City couriers need a self-driving delivery robot that carries standard crates from a local depot to shops and flats. It travels on pavements, through doorways and into lifts, in rain, and shares the space with people. Staff load it by hand from one side. The cargo must stay locked on the way, yet a keyholder must be able to open it, and one person push it away, when the battery is flat. One technician must be able to change battery and fuses in the depot.

We expect to build 40 a year. The maker is a small metal fabricator. At this volume no mould or press tool can be paid for. Parts and labour should stay below €20,000 a robot.

| Need | Target or limit |
|---|---|
| Payload | 250 kg in six crates, 42 kg at most in each |
| Crates | 400 x 300 x 180 mm, footprint to ISO 3394 |
| Height of a crate's base when loading | 350 to 1,000 mm |
| Size, closed | 1,050 long, 650 wide, 1,350 mm high at most |
| Room needed beside it to open the cargo space | 400 mm at most |
| Empty mass | 120 kg at most |
| Top speed, loaded, level | at least 10 km/h |
| Slope, loaded | climb 10%; hold on it without power |
| Door sills | 25 mm |
| Stop from top speed, loaded, level, power lost | within 5 m |
| Range at 10 km/h, half load on average | 50 km |
| Fleet supply and drive rating | 48 V, 2,000 W |
| Protection | IP67 |
| Level push on either end; pull on the locked cargo access | 500 N |
| Emergency stop | ISO 13850, in reach from all sides |

## Design

**What a full load asks of four wheels**

1. **Loads.** I allow 105 kg for the robot, so 355 kg full and 871 N a wheel. A 10% slope takes 348 N and rolling about 70 N: 418 x 0.108 / 4 = 11 N m a wheel. A wheel that lifts its own share over a 25 mm sill needs 871 x 0.069 = 60 N m. For things hung on the frame I take jolts of 3 g.

2. **Crates: two abreast on three levels.** The cabinet becomes 544 x 740 x 870 mm, with crate bases 414, 651 and 887 mm above the floor. Three abreast on two levels would be lower, but 302 mm longer. With head and rear guard that makes 1,225 mm, over the limit. The price is height. The load's centre lies at 740 mm on a half track of 198. With the whole mass taken at that height, the robot tips sideways at 198/740 = 0.27 g, and leaning on its springs costs some of that. The controller keeps bends under 0.12 g.

3. **Steering by wheel speed.** A tyre 216 x 86 steered by 30° reaches 82 mm from its middle instead of 43. Only about 5 mm lie between tyre and electronics tub, and the tub needs its width for the battery. So the wheels stay parallel and the two sides run at different speeds. Wheels further out may find room to steer, but parallel ones still need no steering gear. On dry paving a turn on the spot takes 0.8 x 871 x 236/308 = 534 N, or 58 N m a wheel, for a few seconds.

4. **Geared motors in the hubs.** Four 500 W motors give the 2,000 W. A direct-drive stator that fits the rim peaks at 11 N m, a fifth of what the spot turn needs. A two-stage 9:1 planetary set at 90% gives 26 N m rated and 89 peak; the set bears 100. At 2,655 rpm the wheel turns at 295 rpm, which is 12 km/h. At 500 W the full 26 N m lasts only to about 7 km/h, but the 10% climb at 12 km/h takes 350 W a wheel. In a sideways scrub the worse-loaded wheel bearing sees about 470 + 0.8 x 871 x 108/63 = 1.7 kN, and 0.7 kN along the axle, inside the static rating of a 6004 (5.0 kN) or 6203 (4.75 kN).

5. **Stopping without pitching over.** A spring-applied 1.5 N m brake on each sun shaft gives 13.5 N m at the wheel, 500 N in all. The motors brake with 20 N m a wheel at most. If the rear wheels go light, only the front pair pulls, with 370 N. With three full crates in the front places only, and all mass again taken at 740 mm, tipping takes 154/740 x 231 x 9.81 = 472 N. An emergency stop first ramps the motors down, then cuts torque, contactor and brake current after 2.5 s.

6. **Independent springing.** On a rigid frame a sill would leave one wheel hanging. Each wheel gets two equal wishbones 116 mm long, a milled 7075 upright and a coil-over with 30 mm of wheel travel. A 239 N/mm spring acts as 239 x (15.9/30.1)² = 67 N/mm at the wheel, so the payload's 613 N uses 9 mm. At full bump 12 mm remain under the wing.

**A steel frame, a sealed tub, a light cabinet**

7. **Frame.** Two rails 25 x 60 x 1.5, cross beams 40 x 25 x 2 and a 25 mm keel, all S235, join four 5 mm S355 bulkheads that carry the wishbones. A 3 mm web at each axle takes drive and kerb forces up to the beam. Sawn tube and laser-cut plate need only drilling and welding jigs, which serves the cost aim.

8. **Tub.** Battery, drivers and boards sit low in a seam-welded 5052 tub. Foam 6 mm thick, squeezed to 4 on spacers, seals its covers. The drivers shed heat through the end walls. The battery slides out sideways behind a cover; fuses and boards open from the cargo space. The drivers need the cabinet off, and so does the brakes' reserve battery, which is taped to the rear wall of the electronics deck.

9. **Cabinet.** About 3 m² of 1.5 mm skin weighs 12 kg in aluminium and 35 in steel, which would bring the robot to 128 kg. A moulded shell would need a mould. So 5052 skins are bonded to a TIG-welded 6063 skeleton. Eight M8 screws and two pins set it on the frame.

10. **Ends.** Guard frames of 38 x 75 x 2 tube shield the end walls, and a 22 mm steel bumper tube catches low things. The head stands 33 mm proud of the front guard, so its camera looks past the bars, but it also meets a flat wall first.

11. **Doors and lock.** One leaf 660 mm wide would break the 400 mm limit, so there are two of 329. The rear leaf's overlap strip lies behind the front leaf, so one lock holds both. A worm actuator turns an 8 mm hexagon rod with a hook at each end. The hooks' fingers are concentric with the rod, so a pull makes no torque. Drawing the leaves onto their seals takes an estimated 1.2 N m of the actuator's 1.5, still to be tested. Without power, a hexagon key from below turns the rod, once a keyed cam is turned aside.

**Making forty a year**

- Frame, skeleton and guard bars: sawn tube, drilled in jigs, welded.
- Bulkheads, wishbone plates, tub, covers and skins: laser-cut, folded or rolled where needed. Large folded sheets have their edges brushed by hand.
- Axles: turned, their seats ground. Hub shells, hub covers and rotor bells: turned, with the seats that must run true cut in one chucking. Uprights and guard corners: milled.
- Head, skirts and grips: sintered PA12, for shapes that would otherwise need moulds.
- Face and windows: laser-cut acrylic. Gaskets: cut from sheet.
- Bought: motors, gear sets, brakes, bearings, tyres, dampers, batteries, drivers, safety relay, computer, lidar, cameras, lock actuator.

**Leads that must flex**

- Each motor lead leaves through the hollow axle and crosses to a socket on the tub's other side, for a long run to flex in. No plug lies in the hub: the cores are threaded in bare and crimped last.
- One 19-pole plug joins cabinet and tub. The harness rises inside the far wall, beside the crates.

**Order of assembly**

1. Weld, ream and coat the frame; set its nuts.
2. Build wishbones, coil-overs and hubs on the bench, then hang each corner.
3. Drop in the tub, wire the deck, close the lid, slide in the battery.
4. Fit resistor, bumpers, noses and side covers.
5. Weld the skeleton; add shelves, computer, seals, end panels, head and guards; bond on the wrap.
6. Lower the cabinet, screw it down, connect the plug, fit the floor.
7. Hang and shim the door trays with the roof off; bond on roof and door skins last, to even gaps.

**Against the brief**

- Payload and crates: six places; full load still to be tested.
- Loading height: met, 414 to 887 mm within 350 to 1,000.
- Size: met, 923 x 574 x 1,200 mm over head, rear guard and side stop button; the limit is 1,050 x 650 x 1,350.
- Open doors: met, 356 mm of 400.
- Empty mass: 105 kg estimated; weigh the first one.
- Speed: met by gearing, 12 km/h against 10.
- Slope: met, 11 N m of 26 to climb; brakes hold 500 N against 348.
- Sills: torque suffices, 60 of 89 N m; grip to be tested. Apart from the wheels, nothing comes lower than 60 mm, even with one axle at full bump and the other hanging.
- Stop: 3.9 m at 500/355 = 1.4 m/s², about 4.5 with the brakes' delay; to be tested.
- Range: 18 Wh/km x 50 plus 90 W x 5 h = 1,350 Wh of the battery's 1,680; to be tested.
- Supply and rating: met, 48 V and 4 x 500 W.
- IP67: partly missed. Tub, hubs, connectors, computer and cameras are built for it, to be tested; doors and head only keep rain out, so lock actuator and door contacts are bought to IP67, and the eye boards are cast in clear polyurethane, also to be tested. A question for the buyer: may the cargo space stay merely rainproof?
- 500 N push and pull: the pull is missed, and so is a push high up. At the grips, 716 mm up, 105 x 9.81 x 198/716 = 285 N tips the empty robot, so the wheels must move out and the grips down; how far is to be worked out within the 650 mm width. With the brakes set, 105 x 9.81 x 236/1,015 = 240 N at the upper guard bar pitches it over an end. Standing 500 N there takes axles 472 x 500/240 = 983 mm apart, too long with the wheels. So they must move apart until it rolls off before it tips: the pair left on the ground brakes with 2 x 13.5/0.108 = 250 N plus gear friction, still to be measured. A question for the buyer: how high does the push act? The rest is to be tested. With the push at its end the bumper tube sees 140 MPa and its foot 236, both below yield (235 and 355); the frame behind them, the proud head and the locked doors are not worked out.
- Emergency stop: one button above the rear guard, one at the front of the far wall; reach and circuit to be assessed.
- Flat battery: turning it by hand with a full load is missed, the rest is to be tested. The doors open by key, which has to slip the actuator's 4 N m clutch. The brakes need 24 V to release, and without a supply on board nobody could push the robot away. So a reserve battery of 15 Wh rides along for the brake release alone; 4 x 8 W for 15 minutes is 8 Wh. Should it be empty too, the rescue socket takes an outside supply. The push itself, about 70 N of rolling with a full load plus gear friction, is still to be measured. That is straight on: to swing one end round, its two wheels must scrub sideways, which takes 0.8 x 2 x 871 x 472/681 = 966 N with a full load, too much for one person. Empty it takes 286 N, pushed low so that the robot doesn't tip, so the crates would have to come out before a turn. The buyer has yet to say whether that will do; if not, the robot needs a wheeled jack to swing one end on.
- Battery and fuses: met for the main battery, 10.5 kg, and the fuses; the cabinet stays on. Missed for the small reserve battery, which needs it off and so must move within reach of the fuse cover's opening.
- Cost: not costed; parts and labour must be added up against the €20,000 before release. Stock tube, flat sheet, bought drives and the absence of moulds serve it.

I accept some weak spots: tyre scrub in spot turns, and 6 km/h downhill, or 4 when the battery can take no charge. I don't accept the narrow track and short wheelbase, which let the empty robot be pulled or pushed over, or bumpers without switches among people. Bumpers, guards and head need contact edges that trip the drivers' quick stop, and they use some of the 127 mm of length still free. From 12 km/h the motors' ramp of 1.8 m/s² still takes 3.33²/(2 x 1.8) = 3.1 m, so the controller slows the robot down as lidar and cameras see people come near, to a creep of 0.2 m/s. From there the ramp takes 0.2²/(2 x 1.8) = 11 mm and an assumed delay of 0.1 s another 20, so the edges must give at least 31 mm. Down a 10% slope, with the load in front and only the front pair pulling, (370 - 227)/231 = 0.62 m/s² is left. There the creep is 0.1 m/s, which takes 0.1²/(2 x 0.62) = 8 mm and 10 for the delay; the run-on, and whether lidar and cameras see everyone in time, are to be tested.

The model that follows still has the narrow track, the short wheelbase, the high grips and the reserve battery out of reach, and no contact edges. These five hold up its release.

design.py (build123d, millimetres) builds the pieces and their assembly, and ends with product, the parts list, where each made piece names the folder of its shop programs. Part 1 of 5:

FILE: design.py
"""Autonomous cargo carrier for six crates: four sprung hub drives under a locked two-door cabinet.

The head faces -y, the doors face +x. Chassis sheets count their heights from the floor, cabinet pieces from the
cabinet's middle, hub pieces along the axle from its shoulder.
"""

import math

from build123d import *


# Running gear
WHEEL_R, TYRE_W, TYRE_SHOULDER = 108, 86, 24
TREAD_BLOCKS, TREAD_DEPTH, TREAD_GROOVES = 28, 2.5, (-20, 0, 20)
SIDE_RIB, SIDE_RIB_H = (166, 170), 1
HALF_BASE = 236
ARM, DROOP, ARM_RISE = 116, 14, 85  # wishbone length, its slope when empty, lower to upper pivot
PIVOT_X, PIVOT_Z, PIVOT_D = 28, 107, 10
TRAVEL = (0, 15)  # wishbone angles: 30 mm at the wheel, which leaves 12 under the wing; empty, the robot just rests on the top-out stops
KNUCKLE_X = PIVOT_X + ARM * math.cos(math.radians(DROOP))
KNUCKLE_Z = PIVOT_Z - ARM * math.sin(math.radians(DROOP))
SLEEVE_D, SLEEVE_BORE, INNER_SLEEVE, OUTER_SLEEVE = 18, 12, 87.4, 34
BUSH_FLANGE = 0.9  # sold as 1, with 0.14 under
PIVOT_HOLE = 10.1
LOWER_T, UPPER_T, ARM_ROOT, ARM_WAIST, ARM_TIP = 6, 4, 42, 37, 14  # plates and their half widths
UPRIGHT_W, UPRIGHT_T, FORK_GAP, FORK_DEPTH, FORK_R = 50, 22, 36.2, 15, 4.5
NUT_FACE, AXLE_FACE = -2, 8  # from the upright's pivots outward
HUB_X = KNUCKLE_X + AXLE_FACE
EYE_ALONG, EYE_UP, LUG_T, LUG_GAP, LUG_FOOT, LUG_R, EYE_W = 59, 20, 4, 17, 34, 11, 12
LUG_H = EYE_UP - LOWER_T / 2
SPRING_D, SPRING_WIRE, SPRING_COILS, SPRING_FREE = 45, 9, 6, 114
DAMPER_D, DAMPER_BORE, DAMPER_TUBE, DAMPER_ROD, BUFFER_H, BUFFER_GIVE = 26, 20, 104, 10, 14, 3
COLLAR_AT, COLLAR_H, SPANNER_HOLE, TOP_SEAT = 30, 10, 4, 24

# Hub drive, along the axle from its shoulder
AXLE_END, AXLE_THREAD, AXLE_D, AXLE_BORE, AXLE_BORE_END = -22, 16, 20, 8, 37
SLIDE_FIT, SEAT_GRIP = 0.01, 0.03  # standing inner rings g6; turning outer rings P7 in the light alloy, so the wheel bearings have C3 play
AXLE_SLOT, FLATS_PLAY = 28, 0.15  # the spigot centres the axle and its nut clamps it; the flats only back that up
COLLAR_D, COLLAR_FLATS, COLLAR_T = 34, AXLE_SLOT - FLATS_PLAY, 6
MOTOR_LEAD, LEAD_SEAL, WEDGE_WASHER = 7, (10, 5), (17, 30.7, 3.4)
CORE, CORE_BEND, CORE_BEND_AT = 2.4, 8.5, 23.8  # three phases and the bundle of signal cores
SEAL_D, SEAL_OD, SEAL_AT = 25, 35, 7
INNER_BEARING, OUTER_BEARING, BEARING_W, JOURNAL_D = 14, 77, 12, 17
INNER_BEARING_D, OUTER_BEARING_D = 42, 40
FLATS_AT, FLATS_AF, AXLE_TIP, AXLE_TAPPED = 63, 17.6, 88.7, 20
KEY_W, KEY_L, KEY_AT, KEY_DEPTH, KEY_SEAT = 5, 10, 31.5, 3, 2.3
LEAD_SLOT, LEAD_AT, LEAD_WAY, LEAD_FLOOR, LEAD_HOLE, BRAKE_LEAD_Y = (6, 10), 31.5, 8, 35, 6, 25
CARRIER_AT, CARRIER_FACE, CARRIER_END, STATOR_BORE, STATOR_D = 27, 37, 48, 72, 97
MAGNET_D, MAGNET_AT, BELL_D, BELL_AT, BELL_WEB, BELL_END, SUN_SHAFT = 105, 30, 110, 29, 50, 53, 40
BELL_VENT, BELL_PCD, SHELL_THREAD = 14, 80, 12
BRAKE_D, BRAKE_PCD, BRAKE_DISC_AT, SUN_FLATS = 64, 57, 44.5, 37
ROTOR_BEARING, GEAR_AT, GEAR_D, GEAR_PCD, GEAR_SCREWS, GEAR_PILOT = 38, 54, 94, 60, 8, 3
RING_TEETH, SUN_TEETH, PLANETS, STAGES = 84, (36, 42), (4, 6), ((55, 59), (62.5, 69.5))  # module 1, so a wheel's teeth are its pitch diameter
PLANET_PIN, PLANET_WEB, GEAR_GAP, GEAR_SLEEVE = 8, 2.5, 0.5, 23.8
MIDDLE_RATIO = RING_TEETH / SUN_TEETH[1]
GEAR_RATIO = MIDDLE_RATIO + (1 + MIDDLE_RATIO) * RING_TEETH / SUN_TEETH[0]
SHELL_BORE, SEAT_D, RIM_D, RIM_T, COVER_PCD, RIM_AT, DISH_AT, DISH_D = 112, 128, 136, 4, 120, 84, 83, 108
COVER_BOSS, SPIGOT_END, COVER_GROOVE, ENCODER_AT, ENCODER_TURN = 50, 21, (16, 18.7, 109), 16, -45
BOSS_D, BOSS_END, BOSS_RELIEF, TYRE_SQUEEZE = 80, 96, (88.1, 90.1, 78.4), 1
CAP_D, CAP_AT, CAP_TOP, CAP_BORE, CAP_THREAD, CAP_PITCH = 84, 85, 98, BOSS_D + 0.4, (89, 94.5), 1
CAP_RING, CAP_GROOVE = 72, (70.6, 76, 1.5)  # the O-ring's bore; its groove's diameters and depth

# Chassis frame
DECK, DECK_HALF, DECK_END = 330, 198, 338
RAIL_W, RAIL_H, RAIL_LENGTH, STEEL_WALL, TUBE_R = 25, 60, 656, 1.5, 3
CROSS_W, CROSS_H, CROSS_WALL, END_CROSS_Y = 40, 25, 2, 306
INSIDE_RAILS = DECK_HALF - RAIL_W
BULKHEAD_T, BULKHEAD_GAP, BULKHEAD_FOOT, WINDOW_X, WINDOW_Z, WINDOW_D = 5, 90, 95, 32, 283, 38
BULKHEAD_Y = HALF_BASE + BULKHEAD_GAP / 2 + BULKHEAD_T
KEEL, KEEL_Z, BEARER_Y, BEARER_L, TUB_BOLT_X = 25, 100, 114, 115, 110
WEB_T, WEB_HOLE, WEB_HOLES = 3, 40, (165, 250)
MOUNT_X, PIN_D, PIN_SHANK = 150, 9, 10
POST_D, POST_SPIGOT, POST_THREAD = 12, 8, 14
NOSE_SCREWS = ((95, 211), (150, 290))
RESISTOR, RESISTOR_FOOT, RESISTOR_SCREW = (215, 60, 30), 3, (98, 250)

# Chassis covers and bumpers
SHEET = 1.5
EDGE_BREAK, SHORT_EDGE = 0.3, 5  # on the cut edges that a hand meets
COVER_FOOT, COVER_WRAP, COVER_CORNER, WING_FOOT = 258, 174, 8, 268
ARCH_TOP, ARCH_FOOT, APRON_FOOT, ARCH_LIP, WING_LIP = 148, 125, 205, 20, 12
RAIL_SCREW, APRON_SCREW = (285, 282), (95, 232)
SKIRT_TOP, SKIRT_FOOT, SKIRT_IN, SKIRT_OUT, SKIRT_HALF, SKIRT_WALL, SKIRT_BEVEL = 204, 130, 161, 203, 122, 3, (4, 10)
POCKET_W, POCKET_TOP, POCKET_DEPTH = 84, 174, 12
NOSE_HALF, NOSE_FOOT, NOSE_SIDE, GRILLE_HALF, GRILLE_TOP, GRILLE_SLOPE, GRILLE_L = 116, 115, 28, 91, 199, 20, 68
NOSE_SLOTS, NOSE_SLOT_W, NOSE_SLOT_PITCH = (100, 112, 122, 122, 122, 122, 122), 3.5, 6.5
BUMPER_D, BUMPER_WALL, BUMPER_L, BUMPER_Y, BUMPER_Z, PLUG_HEAD = 22, 2, 452, 380, 120, 4
STAY, STAY_X, FOOT_T, FOOT_BOLT = 20, 55, 6, (24, 141)
CHARGE_Z, CHARGE_PITCH, CONTACT, CONTACT_SCREW, BLOCK, BLOCK_SCREW = 246, 28, (90, 12, 8), 30, (130, 52, 9), 56
SWITCH_AT, RESCUE_AT = (-86, 250), (86, 250)

# Sealed tub and what it holds
TUB_X, TUB_Y, TUB_H, TUB_T, TUB_RIM, RIM_PLATE = 146, 162, 180, 2, 20, 3
TUB_Z = KEEL_Z + KEEL
GASKET_T, LID_FOAM, GASKET_GAP, SPACER_RING = 3, 6, 4, 9
LID_Z = TUB_Z + TUB_H + GASKET_GAP
LID_SCREWS = [(s * 158, y) for s in (-1, 1) for y in (-174, -87, 0, 87, 174)] + [(x, s * 174) for s in (-1, 1) for x in (-79, 0, 79)]
BATTERY, BATTERY_NOTCH, BATTERY_PLUG, PAD, PAD_Y, RUNNER, RUNNER_Y = (275, 200, 105), (42, 48, 45), (22, 36, 28), (100, 40, 15), 75, (250, 20, 5), 55
BATTERY_X, BATTERY_Z = (-TUB_T - RIM_PLATE - GASKET_GAP) / 2, TUB_Z + TUB_T + RUNNER[2] + BATTERY[2] / 2
BATTERY_WAY, FUSE_WAY, HATCH_SET = (208, 111), (224, 194), 12
TRAY_H, TRAY_HALF = BATTERY[2] + 2 * RUNNER[2] + 0.5 + TUB_T, 132
TRAY_Z = TUB_Z + TUB_T + TRAY_H
DRIVER, DRIVER_Z, DRIVER_SCREWS, DRIVER_PAD, DRIVER_GAP = (150, 32, 76), 228, (130, 56), 1, 0.8
MOTOR_PLUG, SOCKET_RISE, MOTOR_PLUG_L, DECK_PLUG, DECK_COLLAR = (126, 245), 22, 64, (-70, 0), (15, 26)
RESISTOR_LEADS = {"plus": (3.5, -3, 0), "minus": (3.5, 3, 0)}  # each lead's diameter, and its place in the gland
NOSE_LEADS = {"charger": (6, 2.5, -2), "main switch": (2, -3.8, -2.5), "rescue": (4, -2, 3.2)}
PLUG_SEAT, PLUG_OUTLET, PLUG_REACH = 22, 68, 32
BATTERY_SOCKET = (-122, -18)
RESERVE, RESERVE_Z = (120, 70, 16), 172
POWER_AT, POWER_SIZE, CONTROL_AT, CONTROL_SIZE, BOARD_T, BOARD_R, BOARD_RISE, BOARD_EDGE = (-20, -52), (172, 90), (-7, 52), (150, 88), 1.6, 3, 6, 5
BRANCHES, BRANCH_X = {"rear": 28, "front": 10, "resistor": -8}, {"plus": 3, "minus": 20}
POWER_SOCKETS = {"battery plus": (-76, 4), "battery minus": (-76, -21), "contactor in": (-76, 22), "contactor out": (-59, 28), "converter": (79, -20), "charger": (78, 22),
                 "precharge": (-42, -34), **{f"{branch} {pole}": (x, y) for branch, y in BRANCHES.items() for pole, x in BRANCH_X.items()}}
CONTROL_SOCKETS = {"supply": (66, -24), "relay inputs": (66, 4), "relay contacts": (52, 37), "front driver": (25, -35), "rear driver": (25, 35), "deck": (-64, 0),
                   "contactor": (-48, 37), "battery": (-50, -37), "rear nose": (66, 26), "reserve": (-20, 35)}
CONTACTOR_AT, CONVERTER_AT, RELAY_AT, UNIT_SCREWS = (-108, 50), (100, -48), (100, 48), 80

# Cabinet
CAB_X, CAB_Y, CAB_H, CAB_R = 272, 370, 870, 45
CAB_Z = DECK + CAB_H / 2
SEAM = CAB_H / 2 - CAB_R
IN_X, IN_Y, IN_Z = CAB_X - SHEET, CAB_Y - SHEET, CAB_H / 2 - SHEET
STRIP_W, JOINT = 65, 0.6
DOOR_Y, DOOR_Z, DOOR_R, DOOR_GAP = 330, 388, 28, 2
GRIP_Y, GRIP_H, GRIP_Z, GRIP_R, GRIP_DEPTH, GRIP_BACK, GRIP_SCREW = 24, 172, -49, 18, 14, 40, (26, 70)

# Cabinet skeleton and fittings
BAR, AL_WALL, AL_R, PILLAR_W, PILLAR_OUT = 30, 2, 0.5, 40, 220.5
PILLAR_X, PILLAR_IN = PILLAR_OUT - PILLAR_W / 2, IN_Y - BAR
SILL_W, SILL_Z, SIDE_RAIL_Y, WRAP_FLANGE = 45, IN_Z - 2 * BAR, 365, 20
WALL_RAIL_W, WALL_RAIL_H, WALL_RAILS = IN_X - PILLAR_OUT, 25, (172.5, 377.5)
JOISTS, JOIST_H, JOIST_PLAY, FLOOR_T, FLOOR_SCREW_X, FLOOR_EAR = (-273, -90, 90, 273), 50, 3, 2, -208, 36
FLOOR_Z = BAR - IN_Z + JOIST_H + FLOOR_T  # just above the lower keeper
PAN_WAY = (2 * MOUNT_X - BAR, FUSE_WAY[1] + 2 * TUB_RIM + 6)
DRAINS, DRAIN_D, KEY_WAY = ((212, 0), (75, -205), (75, 205)), 8, 6.5
CAM_LOCK_X, CAM_LOCK, CAM_SQUARE, CAM_W, CAM_T, CAM_TURN = 215, (19, 16, 25), 7, 18, 3, 90  # the barrel's thread, flats and length
CABLE_Z, CABLE_HOLE, WIRE_HOLE = 220, 22, 10
SPACER_D, SPACER_WALL, SPACER_HOLE, KEY_HOLE = 18, 4, 18.2, 11
KEEPER_BOSS_D, KEEPER_BOSS_HOLE, SLEEVE_PLUG = 14, 14.2, (14, 2)  # the plug's head, and its lip round the sleeve's bore
LEDGE, LEDGE_X, LEDGES = (40, 25, 3), 218, (-136, 100)
TRAY_X, TRAY_Y, TRAY_EDGE, TRAY_FRONT, TRAY_RAMP = 194, 295, 20, 223, 15
RIB, RIBS, RIB_Y, SHELF_SCREW_Y = 20, (-182, 0, 182), 317, 306
TRAYS = (FLOOR_Z, *(z + RIB + SHEET for z in LEDGES))
PANEL_Y, PANEL_SCREW_Y = 330, 280
COMPUTER, COMPUTER_AT, MODEM, MODEM_AT = (42, 170, 110), (-150, 275), (30, 110, 80), (160, 275)
SEAL_BAR, SEAL_IN, SEAL_FREE, SEAL_SUNK, SEAL_LAP, GUTTER, GUTTER_DEPTH = (3, 19), 318, 8, 2, 6, 3, 3
SEAL_POST, SEAL_POST_Z, TIE_T, TIE_Z = 20, (15, 318), 4, 30
SEAL_LAND = PILLAR_OUT + SILL_W
POST_BACK, POST_Y = SEAL_LAND - SEAL_BAR[0] - SEAL_POST, SEAL_IN + SEAL_BAR[1] / 2
HINGE_X, HINGE_Y, HINGE_Z, HINGE_LUG_T, HINGE_T, DOOR_OPEN = 262, 346, 330, 8, 10, 110
HINGE_PIN, HINGE_WASHER, DISC_SPRING = 16, (8, 16, 2), (8.2, 16, 0.6)
NECK_IN, NECK_W, KNUCKLE_R, HINGE_FOOT, HINGE_SCREWS, HINGE_SHIM = 31, 7.5, 7.5, 248, (258, 280), 2
LINER_DEPTH, LINER_Y, LINER_Z, LINER_EDGE, LINER_LIP, HINGE_PLATE_T = 24, 296, 357, 3, 14, 4
OVERLAP, JOGGLE, JOGGLE_AT, MEETING_SEAL, MEETING_SEAL_Y, MEETING_PAD = (-19, 21), 4, (-1, 6), (10, 5), -12, 16
ROD_X, ROD_Y, ROD_AF, ROD_THREAD, GUIDE_D, GUIDE_T, HOOK_T, KEEPER_R, LOCK_TURN = 259, -56, 8, 13, 12, 3, 6, 22.5, 60
HOOK_RAMP, HOOK_SPOKE, HOOK_TIP = 177, 212, 1  # the angles of the ramp's foot and of the spoke when locked, and the tip's width
ACTUATOR_Z, ACTUATOR_SCREWS, REED_AT, REED_LEAD = 185, ((-96, 160), (-96, 210)), (256, 150), (100, 5)
KEEPER_THREAD, HATCH, HATCH_Y, HATCH_EDGE = 14, (86, 78), -82, 8
CLIPS, CRATE = (-300, -130, 40), (400, 300, 180)

# Guard frames, head and rear pod
GUARD_D, GUARD_BAR, GUARD_IN_R, INFILL_SET, GUARD_R = 75, 38, 25, 37, 3
GUARD_BARS = (-416, -7, 250)
GUARD_BLOCK = GUARD_BAR + GUARD_IN_R
GUARD_BOLT_X, BLOCK_WALL, BLOCK_POCKET = 194, 5, 69
HEAD_W, HEAD_H, HEAD_D, HEAD_TOP_D, CHIN, HEAD_R, HEAD_WALL, HEAD_GASKET, HEAD_BLEND = 210, 124, 106, 68, 36, 10, 3, 2, 2
HEAD_Z = GUARD_BARS[2] - GUARD_BAR / 2 - 0.5 - HEAD_H
FACE_SLOPE = math.degrees(math.atan2(HEAD_D - HEAD_TOP_D, HEAD_H - CHIN))
FACE_L = math.hypot(HEAD_D - HEAD_TOP_D, HEAD_H - CHIN)
FACE_T, EYE_D, EYE_X, EYE_S = 2, 60, 57, 47
WELL_DEPTH, EYE_BOARD, EYE_BOARD_R, EYE_SCREW = 14, (62, 78), 8, 35
WINDOW_EYE_D, CAMERA_Z, HEAD_SLOTS, HEAD_SLOT_PITCH, HEAD_SLOT_X = 24, 19, 6, 4.6, (16, 96)
HEAD_SCREWS, HEAD_CABLE_Z = [(s * 96.5, z) for s in (-1, 1) for z in (46, 112)], 70
LIDAR_Z, LIDAR_BACK, CAMERA_EARS, LIDAR_EARS = 80, 42, 22, 23
POD, POD_SCREW_X, GASKET_STOP = (110, 56, 50), 45, 11
STOP_AT, RESET_AT, RELEASE_AT, ENABLE_AT = (-150, 340), (-90, 340), (90, 340), (150, 340)  # above the rear guard, in reach from the doors and from both sides
FRONT_STOP_AT, STOP_HIGH = (-300, 320), 30  # on the far wall, in reach from the front
ANTENNA, ANTENNA_Z, ANTENNA_TOP = (70, 60, 45), 385, CAB_H / 2 - 6


def polar(r, angle):
    return r * math.cos(math.radians(angle)), r * math.sin(math.radians(angle))


def lower_eye(lift=0):
    """Where the damper's lower eye lies (x, z) with the wishbone raised by lift degrees."""
    x, z = polar(math.hypot(EYE_ALONG, EYE_UP), math.degrees(math.atan2(EYE_UP, EYE_ALONG)) - DROOP + lift)
    return PIVOT_X + x, PIVOT_Z + z


DAMPER_X, DAMPER_FOOT = lower_eye()
DAMPER_TOP = DECK - CROSS_H - LUG_H
DAMPER_L = DAMPER_TOP - DAMPER_FOOT
STROKE = [DAMPER_L - math.dist(lower_eye(a), (DAMPER_X, DAMPER_TOP)) for a in TRAVEL]
SPRING_L = DAMPER_L - COLLAR_AT - COLLAR_H - TOP_SEAT


# Sketch helpers

def outline(*corners):
    """A face through corners (x, y), or (x, y, radius) where the corner is rounded."""
    points, runs = [Vector(*c[:2]) for c in corners], []
    for k, (p, c) in enumerate(zip(points, corners)):
        if len(c) == 2 or not c[2]:
            runs.append([p])
            continue
        a, b = (points[k - 1] - p).normalized(), (points[(k + 1) % len(points)] - p).normalized()
        half = math.acos(a.dot(b)) / 2
        runs.append([p + a * (c[2] / math.tan(half)), p + (a + b).normalized() * (c[2] / math.sin(half) - c[2]), p + b * (c[2] / math.tan(half))])
    edges = []
    for run, after in zip(runs, runs[1:] + runs[:1]):
        if len(run) == 3:
            edges.append(Edge.make_three_point_arc(*run))
        if (after[0] - run[-1]).length > 1e-6:
            edges.append(Edge.make_line(run[-1], after[0]))
    face = Face(Wire(edges))
    return face if face.normal_at().Z > 0 else Face(Wire([e.reversed() for e in reversed(edges)]))


def both_sides(*corners):
    """Corners on the right of the y axis, followed by their mirror images."""
    return outline(*corners, *[(-c[0], *c[1:]) for c in reversed(corners)])


def folded(t, r, *path):
    """Section of a sheet t thick that lies on the left of path, bent to the inside radius r at each corner."""
    points = [Vector(*p) for p in path]
    ways = [(b - a).normalized() for a, b in zip(points, points[1:])]
    lefts = [Vector(-w.Y, w.X) for w in ways]
    right, left = [path[0]], [tuple(points[0] + lefts[0] * t)[:2]]
    for k in range(1, len(path) - 1):
        inward = ways[k - 1].cross(ways[k]).Z > 0
        across = points[k] + (lefts[k - 1] + lefts[k]) * (t / (1 + lefts[k - 1].dot(lefts[k])))
        right.append((*path[k], r + t if inward else r))
        left.append((across.X, across.Y, r if inward else r + t))
    return outline(*right, path[-1], tuple(points[-1] + lefts[-1] * t)[:2], *reversed(left))


def flange(a, b, up, t, height, lip=0):
    """Folds a wall up from the edge a to b of a sheet's outer face (the sheet lies on its left), with a lip outward, or inward if negative."""
    a, b = Vector(a), Vector(b)
    plane = Plane(a, x_dir=(b - a).cross(Vector(up)), z_dir=a - b)
    level = height - t * (lip > 0)
    top = [(2 * t, level), (2 * t + lip, level)] if lip else [(2 * t, height)]
    extrude(plane * folded(t, t, (-1, 0), (2 * t, 0), *top), amount=(b - a).length, dir=(b - a).normalized())


def break_edges(sheet, size, but=lambda edge: False):
    """Chamfers the cut edges of a sheet or tube, but for the short ones in its corners and reliefs and those that but picks. A size of 0 leaves it as cut."""
    if not size:
        return
    normals = {edge: [] for edge in sheet.edges() if edge.length > SHORT_EDGE and not but(edge)}
    for face in sheet.faces():
        for edge in (edge for edge in face.edges() if edge in normals):
            normals[edge].append(face.normal_at(edge @ 0.5))
    chamfer([edge for edge, sides in normals.items() if abs(sides[0].dot(sides[-1])) < 0.5], size)


def turn(*profile, mode=Mode.ADD):
    """Revolves corners (diameter, z) or (diameter, z, radius) about z."""
    revolve(Plane.XZ * outline(*[(c[0] / 2, *c[1:]) for c in profile]), Axis.Z, mode=mode)


def rod(d, start, end, at=((0, 0),), plane=Plane.XY, mode=Mode.ADD):
    """Round bosses at places on a plane, from start to end along its normal."""
    for u, v in at:
        extrude(plane * Pos(u, v, start) * Face(Wire.make_circle(d / 2)), amount=end - start, mode=mode)


def drill(d, start, end, at=((0, 0),), plane=Plane.XY):
    rod(d, start, end, at, plane, Mode.SUBTRACT)


def block(xs, ys, zs, r=0, plane=Plane.XY, mode=Mode.ADD):
    """A box between the given bounds on a plane, its upright edges rounded to r."""
    corners = [(xs[0], ys[0], r), (xs[1], ys[0], r), (xs[1], ys[1], r), (xs[0], ys[1], r)]
    extrude(plane * Pos(0, 0, zs[0]) * outline(*corners), amount=zs[1] - zs[0], mode=mode)


def span(size, middle=0):
    return middle - size / 2, middle + size / 2


def box_tube(plane, w, h, wall, length, r=AL_R):
    block(span(w), span(h), span(length), r, plane)
    block(span(w - 2 * wall), span(h - 2 * wall), span(length), max(r - wall, 0), plane, Mode.SUBTRACT)


def circle_of(pcd, count, start=0):
    return [polar(pcd / 2, start + k * 360 / count) for k in range(count)]


def grid(w, h, x=0, y=0):
    return [(x + i * w / 2, y + j * h / 2) for i in (-1, 1) for j in (-1, 1)]


def pair(x, y):
    return [(-x, y), (x, y)]


def hexagon(af):
    return outline(*circle_of(af / math.cos(math.pi / 6), 6))


FRONT, SIDE = Plane.XZ, Plane.YZ  # (x, z) toward -y, and (y, z) toward +x


# Standard parts

def make_ring(bore, d, h):
    with BuildPart() as p:
        turn((bore, 0), (d, 0), (d, h), (bore, h))
    return p.part


def make_cap_screw(d, length):
    head, key = {3: (5.5, 2.5), 4: (7, 3), 5: (8.5, 4), 6: (10, 5), 8: (13, 6)}[d]
    with BuildPart() as p:
        turn((0, -length), (d - 0.8, -length), (d, 0.4 - length), (d, 0), (head, 0), (head, 0.9 * d), (head - 0.2 * d, d), (0, d))
        extrude(Pos(0, 0, d) * hexagon(key), amount=-d / 2, mode=Mode.SUBTRACT)
    return p.part


def make_button_screw(d, length):
    head, key = {3: (5.7, 2), 4: (7.6, 2.5), 5: (9.5, 3), 8: (14, 5)}[d]
    high = 0.55 * d
    with BuildPart() as p:
        turn((0, -length), (d - 0.8, -length), (d, 0.4 - length), (d, 0), (head, 0), (head, 0.15 * high), (0.75 * head, 0.8 * high, d / 2), (0.4 * head, high), (0, high))
        extrude(Pos(0, 0, high) * hexagon(key), amount=-0.6 * high, mode=Mode.SUBTRACT)
    return p.part


def make_tapping_screw():
    with BuildPart() as p:
        turn((0, -9.5), (0.6, -9.5), (2.9, -7.2), (2.9, 0), (5.5, 0), (5.5, 1.4), (3.6, 2.4), (0, 2.4))
    return p.part


SHOULDER_SCREWS = {8: (13, 5.5, 6, 11), 10: (16, 7, 8, 13)}  # ISO 7379: head, its height, thread, its length


def make_shoulder_screw(d, length):
    head, high, thread, tail = SHOULDER_SCREWS[d]
    with BuildPart() as p:
        turn((0, -length - tail), (thread - 1, -length - tail), (thread, 0.5 - length - tail), (thread, -length), (d - 0.6, -length),
             (d - 0.02, 0.3 - length), (d - 0.02, 0), (head, 0), (head, high - 0.6), (head - 1.2, high), (0, high))
        extrude(Pos(0, 0, high) * hexagon(d / 2), amount=-high / 2, mode=Mode.SUBTRACT)
    return p.part


def make_nut(d, af, h, collar=0):
    with BuildPart() as p:
        extrude(hexagon(af), amount=h)
        if collar:
            turn((0, h), (af - 0.8, h), (af - 2.6, h + collar), (0, h + collar))
        drill(d, 0, h + collar)
    return p.part


def make_clinch_nut(d):
    body, shank = {4: (7.9, 5.4), 5: (8.7, 6.4)}[d]
    with BuildPart() as p:
        turn((d, -0.9), (shank, -0.9), (shank, 0), (body, 0), (body, 2), (d, 2))
    return p.part


RIVET_NUTS = {5: (7, 11), 6: (9, 14), 8: (11, 16)}  # hole and length, with a small head that sinks flush


def make_rivet_nut(d):
    hole, length = RIVET_NUTS[d]
    with BuildPart() as p:
        turn((d, 0), (hole, 0), (hole, 0.5 - length), (hole - 1, -length), (d, -length))
    return p.part


def make_closed_rivet_nut(d):
    hole, length = RIVET_NUTS[d]
    with BuildPart() as p:
        add(make_rivet_nut(d))
        turn((d, -length), (hole - 1, -length), (hole - 1, -length - 5), (0, -length - 5), (0, -length - 3), (d, -length - 3))
    return p.part


def make_tube_plug(d, wall):
    bore = d - 2 * wall
    with BuildPart() as p:
        turn((0, PLUG_HEAD), (d, PLUG_HEAD, 3), (d, 0), (bore + 0.05, 0), (bore + 0.05, -11), (bore - 2, -12), (bore - 4, -12), (bore - 4, 0), (0, 0))
    return p.part


def make_insert(d, length):
    with BuildPart() as p:
        rod(d + 1, -length, 0)
        drill(d, -length, 0)
    return p.part


def make_o_ring(bore, cord):
    with BuildPart() as p:
        Torus((bore + cord) / 2, cord / 2)
    return p.part


def make_flanged_bush(bore, length, flange_d):
    with BuildPart() as p:
        turn((bore + 0.04, BUSH_FLANGE), (flange_d, BUSH_FLANGE), (flange_d, 0), (bore + 2.03, 0), (bore + 2.03, 1.5 - length), (bore + 1.4, 1 - length), (bore + 0.04, 1 - length))
    return p.part


BEARINGS = {"6004": (20, 27, 42, 12), "6203": (17, 24.4, 40, 12), "6804": (20, 23.8, 32, 7)}


def make_inner_ring(kind):
    bore, land, _, width = BEARINGS[kind]
    return make_ring(bore, land, width)


def make_outer_ring(kind):
    _, land, d, width = BEARINGS[kind]
    with BuildPart() as p:
        turn((land + 0.2, 0.3), (d - 4, 0.3), (d - 4, 0), (d, 0), (d, width), (d - 4, width), (d - 4, width - 0.3), (land + 0.2, width - 0.3))
    return p.part


def make_gland(leads):
    """Its rubber insert has a hole for each lead."""
    with BuildPart() as p:
        extrude(hexagon(24), amount=4)
        turn((0, -9), (20, -9), (20, 0), (19, 4), (19, 7), (26, 7), (26, 21), (19, 28), (0, 28))
        for d, *at in leads.values():
            drill(d, -9, 28, [at])
    return p.part


def make_vent():
    with BuildPart() as p:
        extrude(hexagon(24), amount=4)
        turn((0, -9), (20, -9), (20, 0), (22, 4), (22, 9, 2), (0, 9))
    return p.part


def make_grommet(hole, wall):
    with BuildPart() as p:
        turn((hole - 6, -wall), (hole, -wall), (hole, 0), (hole + 4, 0), (hole + 4, 1.5), (hole - 6, 1.5))
    return p.part



def make_axle():
    """The stator's cores run in through the slot and out along the bore and through the lead's seal. A hexagon holds the planet carrier."""
    seat, journal, spigot = AXLE_D - SLIDE_FIT, JOURNAL_D - SLIDE_FIT, AXLE_D - 0.03
    nut = NUT_FACE - AXLE_FACE
    with BuildPart() as p:
        turn((0, AXLE_END), (AXLE_THREAD - 2, AXLE_END), (AXLE_THREAD, AXLE_END + 1), (AXLE_THREAD, nut - 2.5), (AXLE_THREAD - 2, nut - 2.5), (AXLE_THREAD - 2, nut + 0.5),
             (spigot - 1, nut + 0.5), (spigot, nut + 1), (spigot, 0), (COLLAR_D, 0), (COLLAR_D, COLLAR_T), (SEAL_D, COLLAR_T), (SEAL_D, INNER_BEARING - 0.8),
             (SEAL_D - 0.8, INNER_BEARING), (seat, INNER_BEARING), (seat, OUTER_BEARING - 1.5), (seat - 1, OUTER_BEARING - 0.5), (journal, OUTER_BEARING - 0.5),
             (journal, AXLE_TIP - 0.6), (journal - 1.2, AXLE_TIP), (0, AXLE_TIP))
        drill(AXLE_BORE, AXLE_END, AXLE_BORE_END)  # a glass sleeve keeps the cores off the slot's edges; it is left out
        drill(LEAD_SEAL[0], AXLE_END, AXLE_END + LEAD_SEAL[1])
        drill(8, AXLE_TIP - AXLE_TAPPED, AXLE_TIP)
        block(span(LEAD_SLOT[0]), span(LEAD_SLOT[1], LEAD_AT), (-AXLE_D, -2), LEAD_SLOT[0] / 2, FRONT, Mode.SUBTRACT)
        for side in (-1, 1):
            block(span(COLLAR_D), span(6, side * (COLLAR_FLATS / 2 + 3)), (0, COLLAR_T), mode=Mode.SUBTRACT)
        extrude(Pos(0, 0, FLATS_AT) * (Face(Wire.make_circle(AXLE_D)) - hexagon(FLATS_AF)).face(), amount=OUTER_BEARING - FLATS_AT, dir=(0, 0, 1), mode=Mode.SUBTRACT)
        block(span(KEY_W), span(KEY_L, KEY_AT), (AXLE_D / 2 - KEY_DEPTH, AXLE_D), KEY_W / 2, FRONT, Mode.SUBTRACT)
    return p.part


def make_key():
    with BuildPart() as p:
        block(span(KEY_W), span(KEY_L), (0, KEY_W), KEY_W / 2)
    return p.part


def make_hub_cover():
    """The rim's inner flange, with the seats of the lip seal and the inner bearing, which is pressed in with retaining compound."""
    face, spigot, (groove_at, groove_end, groove_d) = INNER_BEARING - RIM_T, SHELL_BORE - 0.05, COVER_GROOVE
    end = INNER_BEARING + BEARING_W
    with BuildPart() as p:
        turn((SEAL_OD, SEAL_AT + 0.5), (SEAL_OD + 1, SEAL_AT), (COVER_BOSS, SEAL_AT), (COVER_BOSS + 6, face), (RIM_D - 2, face), (RIM_D, face + 1), (RIM_D, INNER_BEARING),
             (spigot, INNER_BEARING), (spigot, groove_at), (groove_d, groove_at), (groove_d, groove_end), (spigot, groove_end), (spigot, SPIGOT_END - 0.8), (spigot - 1, SPIGOT_END),
             (SHELL_BORE - 10, SPIGOT_END), (SHELL_BORE - 10, ENCODER_AT), (COVER_BOSS, ENCODER_AT), (COVER_BOSS, end - 0.5), (COVER_BOSS - 1, end - 0.1),
             (INNER_BEARING_D + 1, end - 0.1), (INNER_BEARING_D - SEAT_GRIP, end - 0.6), (INNER_BEARING_D - SEAT_GRIP, INNER_BEARING), (SEAL_OD, INNER_BEARING))
        drill(4.5, 0, SPIGOT_END, circle_of(COVER_PCD, 6))
    return p.part


def make_hub_shell():
    """Rim and motor housing in one. The tyre's seat is knurled and left bare for the adhesive, a pilot centres the ring gear, and the cap screws on the boss.
    The bearing is pressed in with retaining compound."""
    face, bearing_end, pilot, mouth = RIM_AT + RIM_T, OUTER_BEARING + BEARING_W, GEAR_D + 0.05, OUTER_BEARING - GEAR_PILOT
    (a, b, relief), (inner, outer, deep) = BOSS_RELIEF, CAP_GROOVE
    with BuildPart() as p:
        turn((SHELL_BORE, INNER_BEARING + 1), (SHELL_BORE + 1, INNER_BEARING), (SEAT_D - 1, INNER_BEARING), (SEAT_D, INNER_BEARING + 1), (SEAT_D, RIM_AT), (RIM_D, RIM_AT),
             (RIM_D, face - 1), (RIM_D - 2, face), (DISH_D + 10, face), (DISH_D, DISH_AT), (BOSS_D, DISH_AT), (BOSS_D, a), (relief, a), (relief, b), (BOSS_D, b),
             (BOSS_D, BOSS_END - 0.7), (BOSS_D - 1.4, BOSS_END), (SEAL_OD, BOSS_END), (SEAL_OD, bearing_end), (OUTER_BEARING_D - SEAT_GRIP, bearing_end),
             (OUTER_BEARING_D - SEAT_GRIP, OUTER_BEARING + 0.5), (OUTER_BEARING_D + 1, OUTER_BEARING), (pilot, OUTER_BEARING), (pilot, mouth + 0.5), (pilot + 1, mouth), (SHELL_BORE, mouth))
        turn((inner, BOSS_END), (inner, BOSS_END - deep), (outer, BOSS_END - deep), (outer, BOSS_END), mode=Mode.SUBTRACT)
        drill(4, INNER_BEARING, INNER_BEARING + SHELL_THREAD, circle_of(COVER_PCD, 6))
        drill(4.5, OUTER_BEARING, BOSS_END, circle_of(GEAR_PCD, GEAR_SCREWS))
        drill(8, DISH_AT, BOSS_END, circle_of(GEAR_PCD, GEAR_SCREWS))
    return p.part


def make_hub_cap():
    """Screwed down with a strap wrench and thread locker until its roof seats on the boss, which squeezes the O-ring by a quarter. Of the shell's alloy, it grows with it."""
    start, end = CAP_THREAD
    with BuildPart() as p:
        turn((0, CAP_TOP), (CAP_D, CAP_TOP, 3), (CAP_D, CAP_AT), (CAP_BORE + 1, CAP_AT), (CAP_BORE, CAP_AT + 0.5), (CAP_BORE, start), (BOSS_D, start), (BOSS_D, end),
             (CAP_BORE, end), (CAP_BORE, BOSS_END), (0, BOSS_END))
    return p.part


def make_tyre():
    """Stretched onto its seat, bonded there with polyurethane adhesive, and squeezed between the flanges. The peak torque shears the bond with 0.05 MPa."""
    middle, near, far = (INNER_BEARING + RIM_AT) / 2, INNER_BEARING - TYRE_SQUEEZE, RIM_AT + TYRE_SQUEEZE
    inside, outside = span(TYRE_W, middle)
    with BuildPart() as p:
        turn((0.98 * SEAT_D, near), (RIM_D + 1, near), (RIM_D + 8, inside, 8), (2 * WHEEL_R, inside, TYRE_SHOULDER),
             (2 * WHEEL_R, outside, TYRE_SHOULDER), (RIM_D + 8, outside, 8), (RIM_D + 1, far), (0.98 * SEAT_D, far))
        for wall, out in ((inside, -1), (outside, 1)):
            turn((SIDE_RIB[0] - 2, wall - out), (SIDE_RIB[0], wall + out * SIDE_RIB_H), (SIDE_RIB[1], wall + out * SIDE_RIB_H), (SIDE_RIB[1] + 2, wall - out))
        for at in TREAD_GROOVES:
            a, b = span(3, middle + at)
            turn((2 * (WHEEL_R - TREAD_DEPTH), a), (2 * WHEEL_R + 2, a), (2 * WHEEL_R + 2, b), (2 * (WHEEL_R - TREAD_DEPTH), b), mode=Mode.SUBTRACT)
        for side in (-1, 1):
            notch = FRONT * outline(*[(WHEEL_R + r, middle + side * z) for r, z in ((-TREAD_DEPTH + 0.5, 8), (1, 8), (1, 40), (-14, 40), (-TREAD_DEPTH + 0.5, 26))])
            extrude([Rot(0, 0, (k + side / 4) * 360 / TREAD_BLOCKS) * notch for k in range(TREAD_BLOCKS)], amount=2, both=True, mode=Mode.SUBTRACT)
    return p.part


def make_shaft_seal():
    with BuildPart() as p:
        turn((SEAL_D - 0.4, 1), (SEAL_D + 2, 0), (SEAL_OD + 0.1, 0), (SEAL_OD + 0.1, 6), (SEAL_OD - 3, 6), (SEAL_OD - 3, 2), (SEAL_D + 2, 2), (SEAL_D + 2, 5), (SEAL_D - 0.4, 4))
    return p.part


def make_stator_carrier():
    """The cores' channel is open toward the axle's shoulder, so the carrier slides on while they are drawn in. Silicone keeps them in it."""
    nose, bore = INNER_BEARING + BEARING_W, AXLE_D + 0.02
    with BuildPart() as p:
        turn((bore, nose), (27, nose), (27, CARRIER_AT), (STATOR_BORE + 4, CARRIER_AT), (STATOR_BORE + 4, CARRIER_AT + 1), (STATOR_BORE - 0.04, CARRIER_AT + 1),
             (STATOR_BORE - 0.04, CARRIER_END - 0.5), (STATOR_BORE - 1, CARRIER_END), (BRAKE_D + 1, CARRIER_END), (BRAKE_D + 0.1, CARRIER_END - 0.5), (BRAKE_D + 0.1, CARRIER_FACE), (bore, CARRIER_FACE))
        block(span(KEY_W + 0.03), (-AXLE_D / 2 - KEY_SEAT, 0), (nose, CARRIER_FACE), mode=Mode.SUBTRACT)
        block(span(LEAD_WAY), (0, STATOR_BORE), (nose, LEAD_FLOOR), mode=Mode.SUBTRACT)
        drill(3.4, CARRIER_AT, CARRIER_FACE, circle_of(BRAKE_PCD, 3))
        drill(LEAD_HOLE, LEAD_FLOOR, CARRIER_FACE, [(0, BRAKE_LEAD_Y)])
    return p.part


def make_stator():
    """Laminations with 18 wound teeth, the end turns standing out on both sides."""
    start = CARRIER_AT + 1
    with BuildPart() as p:
        turn((STATOR_BORE, start), (STATOR_D - 5, start, 2), (STATOR_D - 5, start + 3), (STATOR_D, start + 3), (STATOR_D, CARRIER_END - 2), (STATOR_D - 5, CARRIER_END - 2),
             (STATOR_D - 5, CARRIER_END + 1, 2), (STATOR_BORE, CARRIER_END + 1))
        with Locations((0, 0, CARRIER_FACE)), PolarLocations(STATOR_D / 2, 18):
            Box(4, 2, 30, mode=Mode.SUBTRACT)
    return p.part


def make_magnet_ring():
    """Twenty magnets in a steel yoke."""
    with BuildPart() as p:
        turn((STATOR_D + 1, MAGNET_AT), (MAGNET_D - 0.04, MAGNET_AT), (MAGNET_D - 0.04, BELL_WEB - 3), (STATOR_D + 1, BELL_WEB - 3))
        with Locations((0, 0, CARRIER_FACE)), PolarLocations(STATOR_D / 2, 20):
            Box(5, 1.5, 30, mode=Mode.SUBTRACT)
    return p.part


def make_rotor_bell():
    """Of mild steel: its wall carries the magnets' flux together with their thin yoke. Bonded to the sun shaft and its flange with retaining compound."""
    bore = SUN_SHAFT + 0.04
    with BuildPart() as p:
        turn((MAGNET_D, BELL_AT + 0.5), (MAGNET_D + 1, BELL_AT), (BELL_D, BELL_AT), (BELL_D, BELL_END), (bore + 1, BELL_END),
             (bore, BELL_END - 0.5), (bore, BELL_WEB), (MAGNET_D - 3, BELL_WEB), (MAGNET_D - 3, BELL_WEB - 3), (MAGNET_D, BELL_WEB - 3))
        drill(BELL_VENT, BELL_WEB, BELL_END, circle_of(BELL_PCD, 6))
    return p.part


def make_brake_coil():
    """Coil, springs, armature and counter plate; the disc runs in the slot between the last two."""
    a, b = BRAKE_DISC_AT - 0.2, BRAKE_DISC_AT + 2.2
    with BuildPart() as p:
        turn((43, CARRIER_FACE), (BRAKE_D, CARRIER_FACE), (BRAKE_D, BELL_WEB - 1), (43, BELL_WEB - 1), (43, b), (52, b), (52, a), (43, a))
        drill(3, CARRIER_FACE, CARRIER_FACE + 7, circle_of(BRAKE_PCD, 3))
    return p.part


def double_flat(d, af, start, end):
    """Cuts a hole with two flats."""
    extrude(Pos(0, 0, start) * (Face(Wire.make_circle(d / 2)) & Face.make_rect(2 * d, af)).face(), amount=end - start, dir=(0, 0, 1), mode=Mode.SUBTRACT)


def make_brake_disc():
    with BuildPart() as p:
        rod(51, BRAKE_DISC_AT, BRAKE_DISC_AT + 2)
        double_flat(SUN_SHAFT + 0.1, SUN_FLATS + 0.1, BRAKE_DISC_AT, BRAKE_DISC_AT + 2)
    return p.part


def make_sun_shaft():
    seat_end, flange_end, sun_end = ROTOR_BEARING + 14, GEAR_AT - 0.3, STAGES[0][1]
    with BuildPart() as p:
        turn((31.99, ROTOR_BEARING), (SUN_SHAFT - 1, ROTOR_BEARING), (SUN_SHAFT, ROTOR_BEARING + 0.5), (SUN_SHAFT, BELL_END), (SUN_SHAFT + 12, BELL_END), (SUN_SHAFT + 12, flange_end),
             (SUN_TEETH[0], flange_end), (SUN_TEETH[0], sun_end), (24.6, sun_end), (24.6, seat_end + 1), (28, seat_end), (31.99, seat_end))
        for side in (-1, 1):
            block(span(SUN_SHAFT), span(6, side * (SUN_FLATS / 2 + 3)), (ROTOR_BEARING, CARRIER_END), mode=Mode.SUBTRACT)
    return p.part


def planets(stage):
    """A stage's planets on their pins and web."""
    (start, end), sun = STAGES[stage], SUN_TEETH[stage]
    pcd, web = (RING_TEETH + sun) / 2, end + GEAR_GAP
    rod(pcd + 2 * PLANET_PIN, web, web + PLANET_WEB)
    rod(PLANET_PIN, start, web, circle_of(pcd, PLANETS[stage]))
    rod((RING_TEETH - sun) / 2 - GEAR_GAP, start, end, circle_of(pcd, PLANETS[stage]))


def make_middle_carrier():
    """Four planets of 24 teeth round the motor's sun, and the sun of the second stage; it floats on the fixed carrier's sleeve."""
    with BuildPart() as p:
        planets(0)
        rod(SUN_TEETH[1], STAGES[0][1] + GEAR_GAP, STAGES[1][1])
        drill(GEAR_SLEEVE + 0.2, GEAR_AT, OUTER_BEARING)
    return p.part


def make_planet_carrier():
    """Six planets of 21 teeth; it stands still on the axle's hexagon. At the peak torque the teeth of both stages bear 140 and 265 N, about 120 MPa at the root."""
    with BuildPart() as p:
        planets(1)
        rod(GEAR_SLEEVE, ROTOR_BEARING + 14, OUTER_BEARING)
        drill(AXLE_D + 0.05, 0, FLATS_AT + 0.5)
        extrude(Pos(0, 0, FLATS_AT) * hexagon(FLATS_AF + 0.05), amount=OUTER_BEARING - FLATS_AT, mode=Mode.SUBTRACT)
    return p.part

def make_ring_gear():
    """One ring serves both stages; a shield keeps the grease in. Its eye passes the tips of the sun's teeth, and the sun shaft's flange covers it."""
    web, eye, shield = OUTER_BEARING - 4, SUN_TEETH[0] + 3, GEAR_AT + 0.5
    with BuildPart() as p:
        turn((eye, GEAR_AT), (GEAR_D, GEAR_AT), (GEAR_D, OUTER_BEARING - 0.5), (GEAR_D - 1, OUTER_BEARING), (42, OUTER_BEARING), (42, web), (RING_TEETH, web), (RING_TEETH, shield), (eye, shield))
        drill(4, web, OUTER_BEARING, circle_of(GEAR_PCD, GEAR_SCREWS))
    return p.part


def make_encoder_head():
    with BuildPart() as p:
        block(span(20), (COVER_BOSS / 2 + 4.5, STATOR_BORE / 2 + 6), (ENCODER_AT + 1, CARRIER_AT), 2)
    return p.part



def make_upright():
    """Origin on the lower pivot. The axle's flats lie in the slot of the outer face."""
    axle, r = WHEEL_R - KNUCKLE_Z, UPRIGHT_T / 2
    with BuildPart() as p:
        block((-r, r), (-r, ARM_RISE + r), span(UPRIGHT_W), r - 1, FRONT)
        block((-r, NUT_FACE), span(FORK_GAP), (-r, ARM_RISE + r), mode=Mode.SUBTRACT)
        block((AXLE_FACE, r), span(AXLE_SLOT), (-r, ARM_RISE + r), mode=Mode.SUBTRACT)
        for z0, z1 in ((-2 * r, FORK_DEPTH - 2), (ARM_RISE - FORK_DEPTH, ARM_RISE + 2 * r)):
            block(span(FORK_GAP), (z0, z1), (-r, r), FORK_R, SIDE, Mode.SUBTRACT)
        drill(AXLE_D, -r, r, [(0, axle)], SIDE)
        drill(PIVOT_D + 0.02, -UPRIGHT_W, UPRIGHT_W, [(0, 0), (0, ARM_RISE)], FRONT)
    return p.part


def wishbone_outline():
    a, b = SLEEVE_D / 2, ARM - SLEEVE_D / 2
    side = [(a, ARM_ROOT), (ARM - 32, ARM_WAIST, 20), (b, ARM_TIP)]
    return outline(*side, *[(x, -y, *r) for x, y, *r in reversed(side)])


def make_lower_arm_plate():
    with BuildPart() as p:
        extrude(wishbone_outline(), amount=LOWER_T / 2, both=True)
        block((18, 34), span(30), span(LOWER_T), 8, mode=Mode.SUBTRACT)
    return p.part


def make_upper_arm_plate():
    with BuildPart() as p:
        extrude(wishbone_outline(), amount=UPPER_T / 2, both=True)
        block((32, 93), span(52), span(UPPER_T), 26, mode=Mode.SUBTRACT)
    return p.part


def make_sleeve(length):
    with BuildPart() as p:
        turn((SLEEVE_BORE, 0.4), (SLEEVE_BORE + 0.8, 0), (SLEEVE_D, 0), (SLEEVE_D, length), (SLEEVE_BORE + 0.8, length), (SLEEVE_BORE, length - 0.4))
    return p.part


def make_inner_sleeve():
    return make_sleeve(INNER_SLEEVE)


def make_outer_sleeve():
    return make_sleeve(OUTER_SLEEVE)


def make_damper_lug():
    """Origin on the eye."""
    with BuildPart() as p:
        extrude(both_sides((LUG_FOOT / 2, -LUG_H), (LUG_R - 0.5, LUG_R, LUG_R - 1)), amount=LUG_T / 2, both=True)
        drill(PIVOT_HOLE, -LUG_T, LUG_T)
    return p.part


def damper_eye():
    """Narrow enough to pass through the thread of the spring collars."""
    rod(20, *span(EYE_W), plane=FRONT)
    rod(13, *span(LUG_GAP - 0.6), plane=FRONT)
    drill(PIVOT_D + 0.04, -LUG_GAP, LUG_GAP, plane=FRONT)


PISTON_AT, BUFFER_AT = DAMPER_TUBE - 14, DAMPER_TUBE + STROKE[1] - BUFFER_GIVE


def make_damper_body():
    """Origin on the lower eye. The stroke ends before the tyre meets the wing."""
    guide, bottom = PISTON_AT + 6, PISTON_AT - STROKE[1]
    with BuildPart() as p:
        turn((0, 7), (EYE_W - 1, 7), (EYE_W - 1, 14), (DAMPER_D - 4, 18), (DAMPER_D, 20), (DAMPER_D, DAMPER_TUBE), (DAMPER_ROD + 0.06, DAMPER_TUBE), (DAMPER_ROD + 0.06, guide),
             (DAMPER_BORE, guide), (DAMPER_BORE, bottom), (0, bottom))
        damper_eye()
    return p.part


def make_damper_rod():
    """Origin on the upper eye."""
    piston, buffer = PISTON_AT - DAMPER_L, BUFFER_AT + BUFFER_H - DAMPER_L
    with BuildPart() as p:
        turn((0, piston), (DAMPER_BORE - 0.06, piston), (DAMPER_BORE - 0.06, piston + 6), (DAMPER_ROD, piston + 6), (DAMPER_ROD, buffer), (DAMPER_D, buffer), (DAMPER_D + 0.6, -TOP_SEAT),
             (SPRING_D, -TOP_SEAT), (SPRING_D, 4 - TOP_SEAT), (EYE_W - 1, -15), (EYE_W - 1, -7), (0, -7))
        damper_eye()
    return p.part


def make_spring_collar():
    """Screwed up the damper's body with a hook spanner to set the preload; a second one locks it."""
    with BuildPart() as p:
        turn((DAMPER_D, 0), (SPRING_D - 1, 0), (SPRING_D, 0.5), (SPRING_D, COLLAR_H), (DAMPER_D, COLLAR_H))
        for angle in range(0, 360, 90):
            drill(SPANNER_HOLE, SPRING_D / 2 - SPANNER_HOLE, SPRING_D, [(0, COLLAR_H / 2)], SIDE.rotated((0, 0, angle)))
    return p.part


def make_spring():
    return make_ring(SPRING_D - 2 * SPRING_WIRE, SPRING_D, SPRING_L)


# Chassis frame

def make_frame_rail():
    with BuildPart() as p:
        box_tube(FRONT, RAIL_W, RAIL_H, STEEL_WALL, RAIL_LENGTH, TUBE_R)
        drill(RIVET_NUTS[5][0], 0, RAIL_W, pair(RAIL_SCREW[0], RAIL_SCREW[1] - DECK + RAIL_H / 2), SIDE)
    return p.part


def make_damper_beam():
    with BuildPart() as p:
        box_tube(SIDE, CROSS_W, CROSS_H, CROSS_WALL, 2 * INSIDE_RAILS, TUBE_R)
        drill(RIVET_NUTS[8][0], 0, CROSS_H, pair(MOUNT_X, 0))
    return p.part


def make_end_beam():
    with BuildPart() as p:
        add(make_damper_beam())
        drill(PIN_SHANK + 0.1, -CROSS_H, CROSS_H)
    return p.part


def make_keel():
    with BuildPart() as p:
        box_tube(FRONT, KEEL, KEEL, STEEL_WALL, 2 * BULKHEAD_Y, TUBE_R)
        break_edges(p.part, EDGE_BREAK)
    return p.part


def make_tub_bearer():
    with BuildPart() as p:
        box_tube(SIDE, KEEL, KEEL, STEEL_WALL, BEARER_L, TUBE_R)
        drill(RIVET_NUTS[6][0], 0, KEEL, [(TUB_BOLT_X - (KEEL + BEARER_L) / 2, 0)])
    return p.part


def make_bulkhead(broken=EDGE_BREAK):
    """Carries the inner pivots of both sides; the holes at the top let the damper screws through, and the tapped ones take the braking resistor."""
    notch = KEEL / 2 + 0.15
    with BuildPart() as p:
        extrude(FRONT * both_sides((INSIDE_RAILS, DECK), (INSIDE_RAILS, 274), (108, 262, 20), (108, 198, 12), (50, 172, 12), (50, 152, 8), (72, 140, 8), (72, 104, 6), (44, BULKHEAD_FOOT, 10),
                                   (notch, BULKHEAD_FOOT), (notch, KEEL_Z + KEEL)), amount=BULKHEAD_T / 2, both=True)
        break_edges(p.part, broken)
        through = dict(start=-BULKHEAD_T, end=BULKHEAD_T, plane=FRONT)
        drill(PIVOT_HOLE, at=grid(2 * PIVOT_X, ARM_RISE, 0, PIVOT_Z + ARM_RISE / 2), **through)
        drill(WINDOW_D, at=pair(WINDOW_X, WINDOW_Z), **through)
        drill(26, at=pair(DAMPER_X, DAMPER_TOP), **through)
        drill(34, at=pair(64, 238), **through)
        drill(9, at=pair(*FOOT_BOLT), **through)
        drill(5, at=pair(*RESISTOR_SCREW), **through)
        drill(POST_SPIGOT + 0.2, at=[q for s in NOSE_SCREWS for q in pair(*s)], **through)
    return p.part


def make_shear_web():
    """Ties an axle's two bulkheads to keel and damper beam, and so takes the drive, brake and kerb forces up to the rails. Origin on the floor under the axle."""
    beam = CROSS_W / 2 + 0.2
    with BuildPart() as p:
        extrude(SIDE * both_sides((BULKHEAD_GAP / 2, KEEL_Z + KEEL), (BULKHEAD_GAP / 2, DECK - 2), (beam, DECK - 2), (beam, DECK - CROSS_H)), amount=WEB_T / 2, both=True)
        drill(WEB_HOLE, -WEB_T, WEB_T, [(0, z) for z in WEB_HOLES], SIDE)
    return p.part


def make_nose_post():
    length = DECK_END - BULKHEAD_Y
    with BuildPart() as p:
        turn((0, -BULKHEAD_T), (POST_SPIGOT - 1, -BULKHEAD_T), (POST_SPIGOT, 0.5 - BULKHEAD_T), (POST_SPIGOT, 0), (POST_D, 0), (POST_D, length), (0, length))
        drill(5, length - POST_THREAD, length)
    return p.part
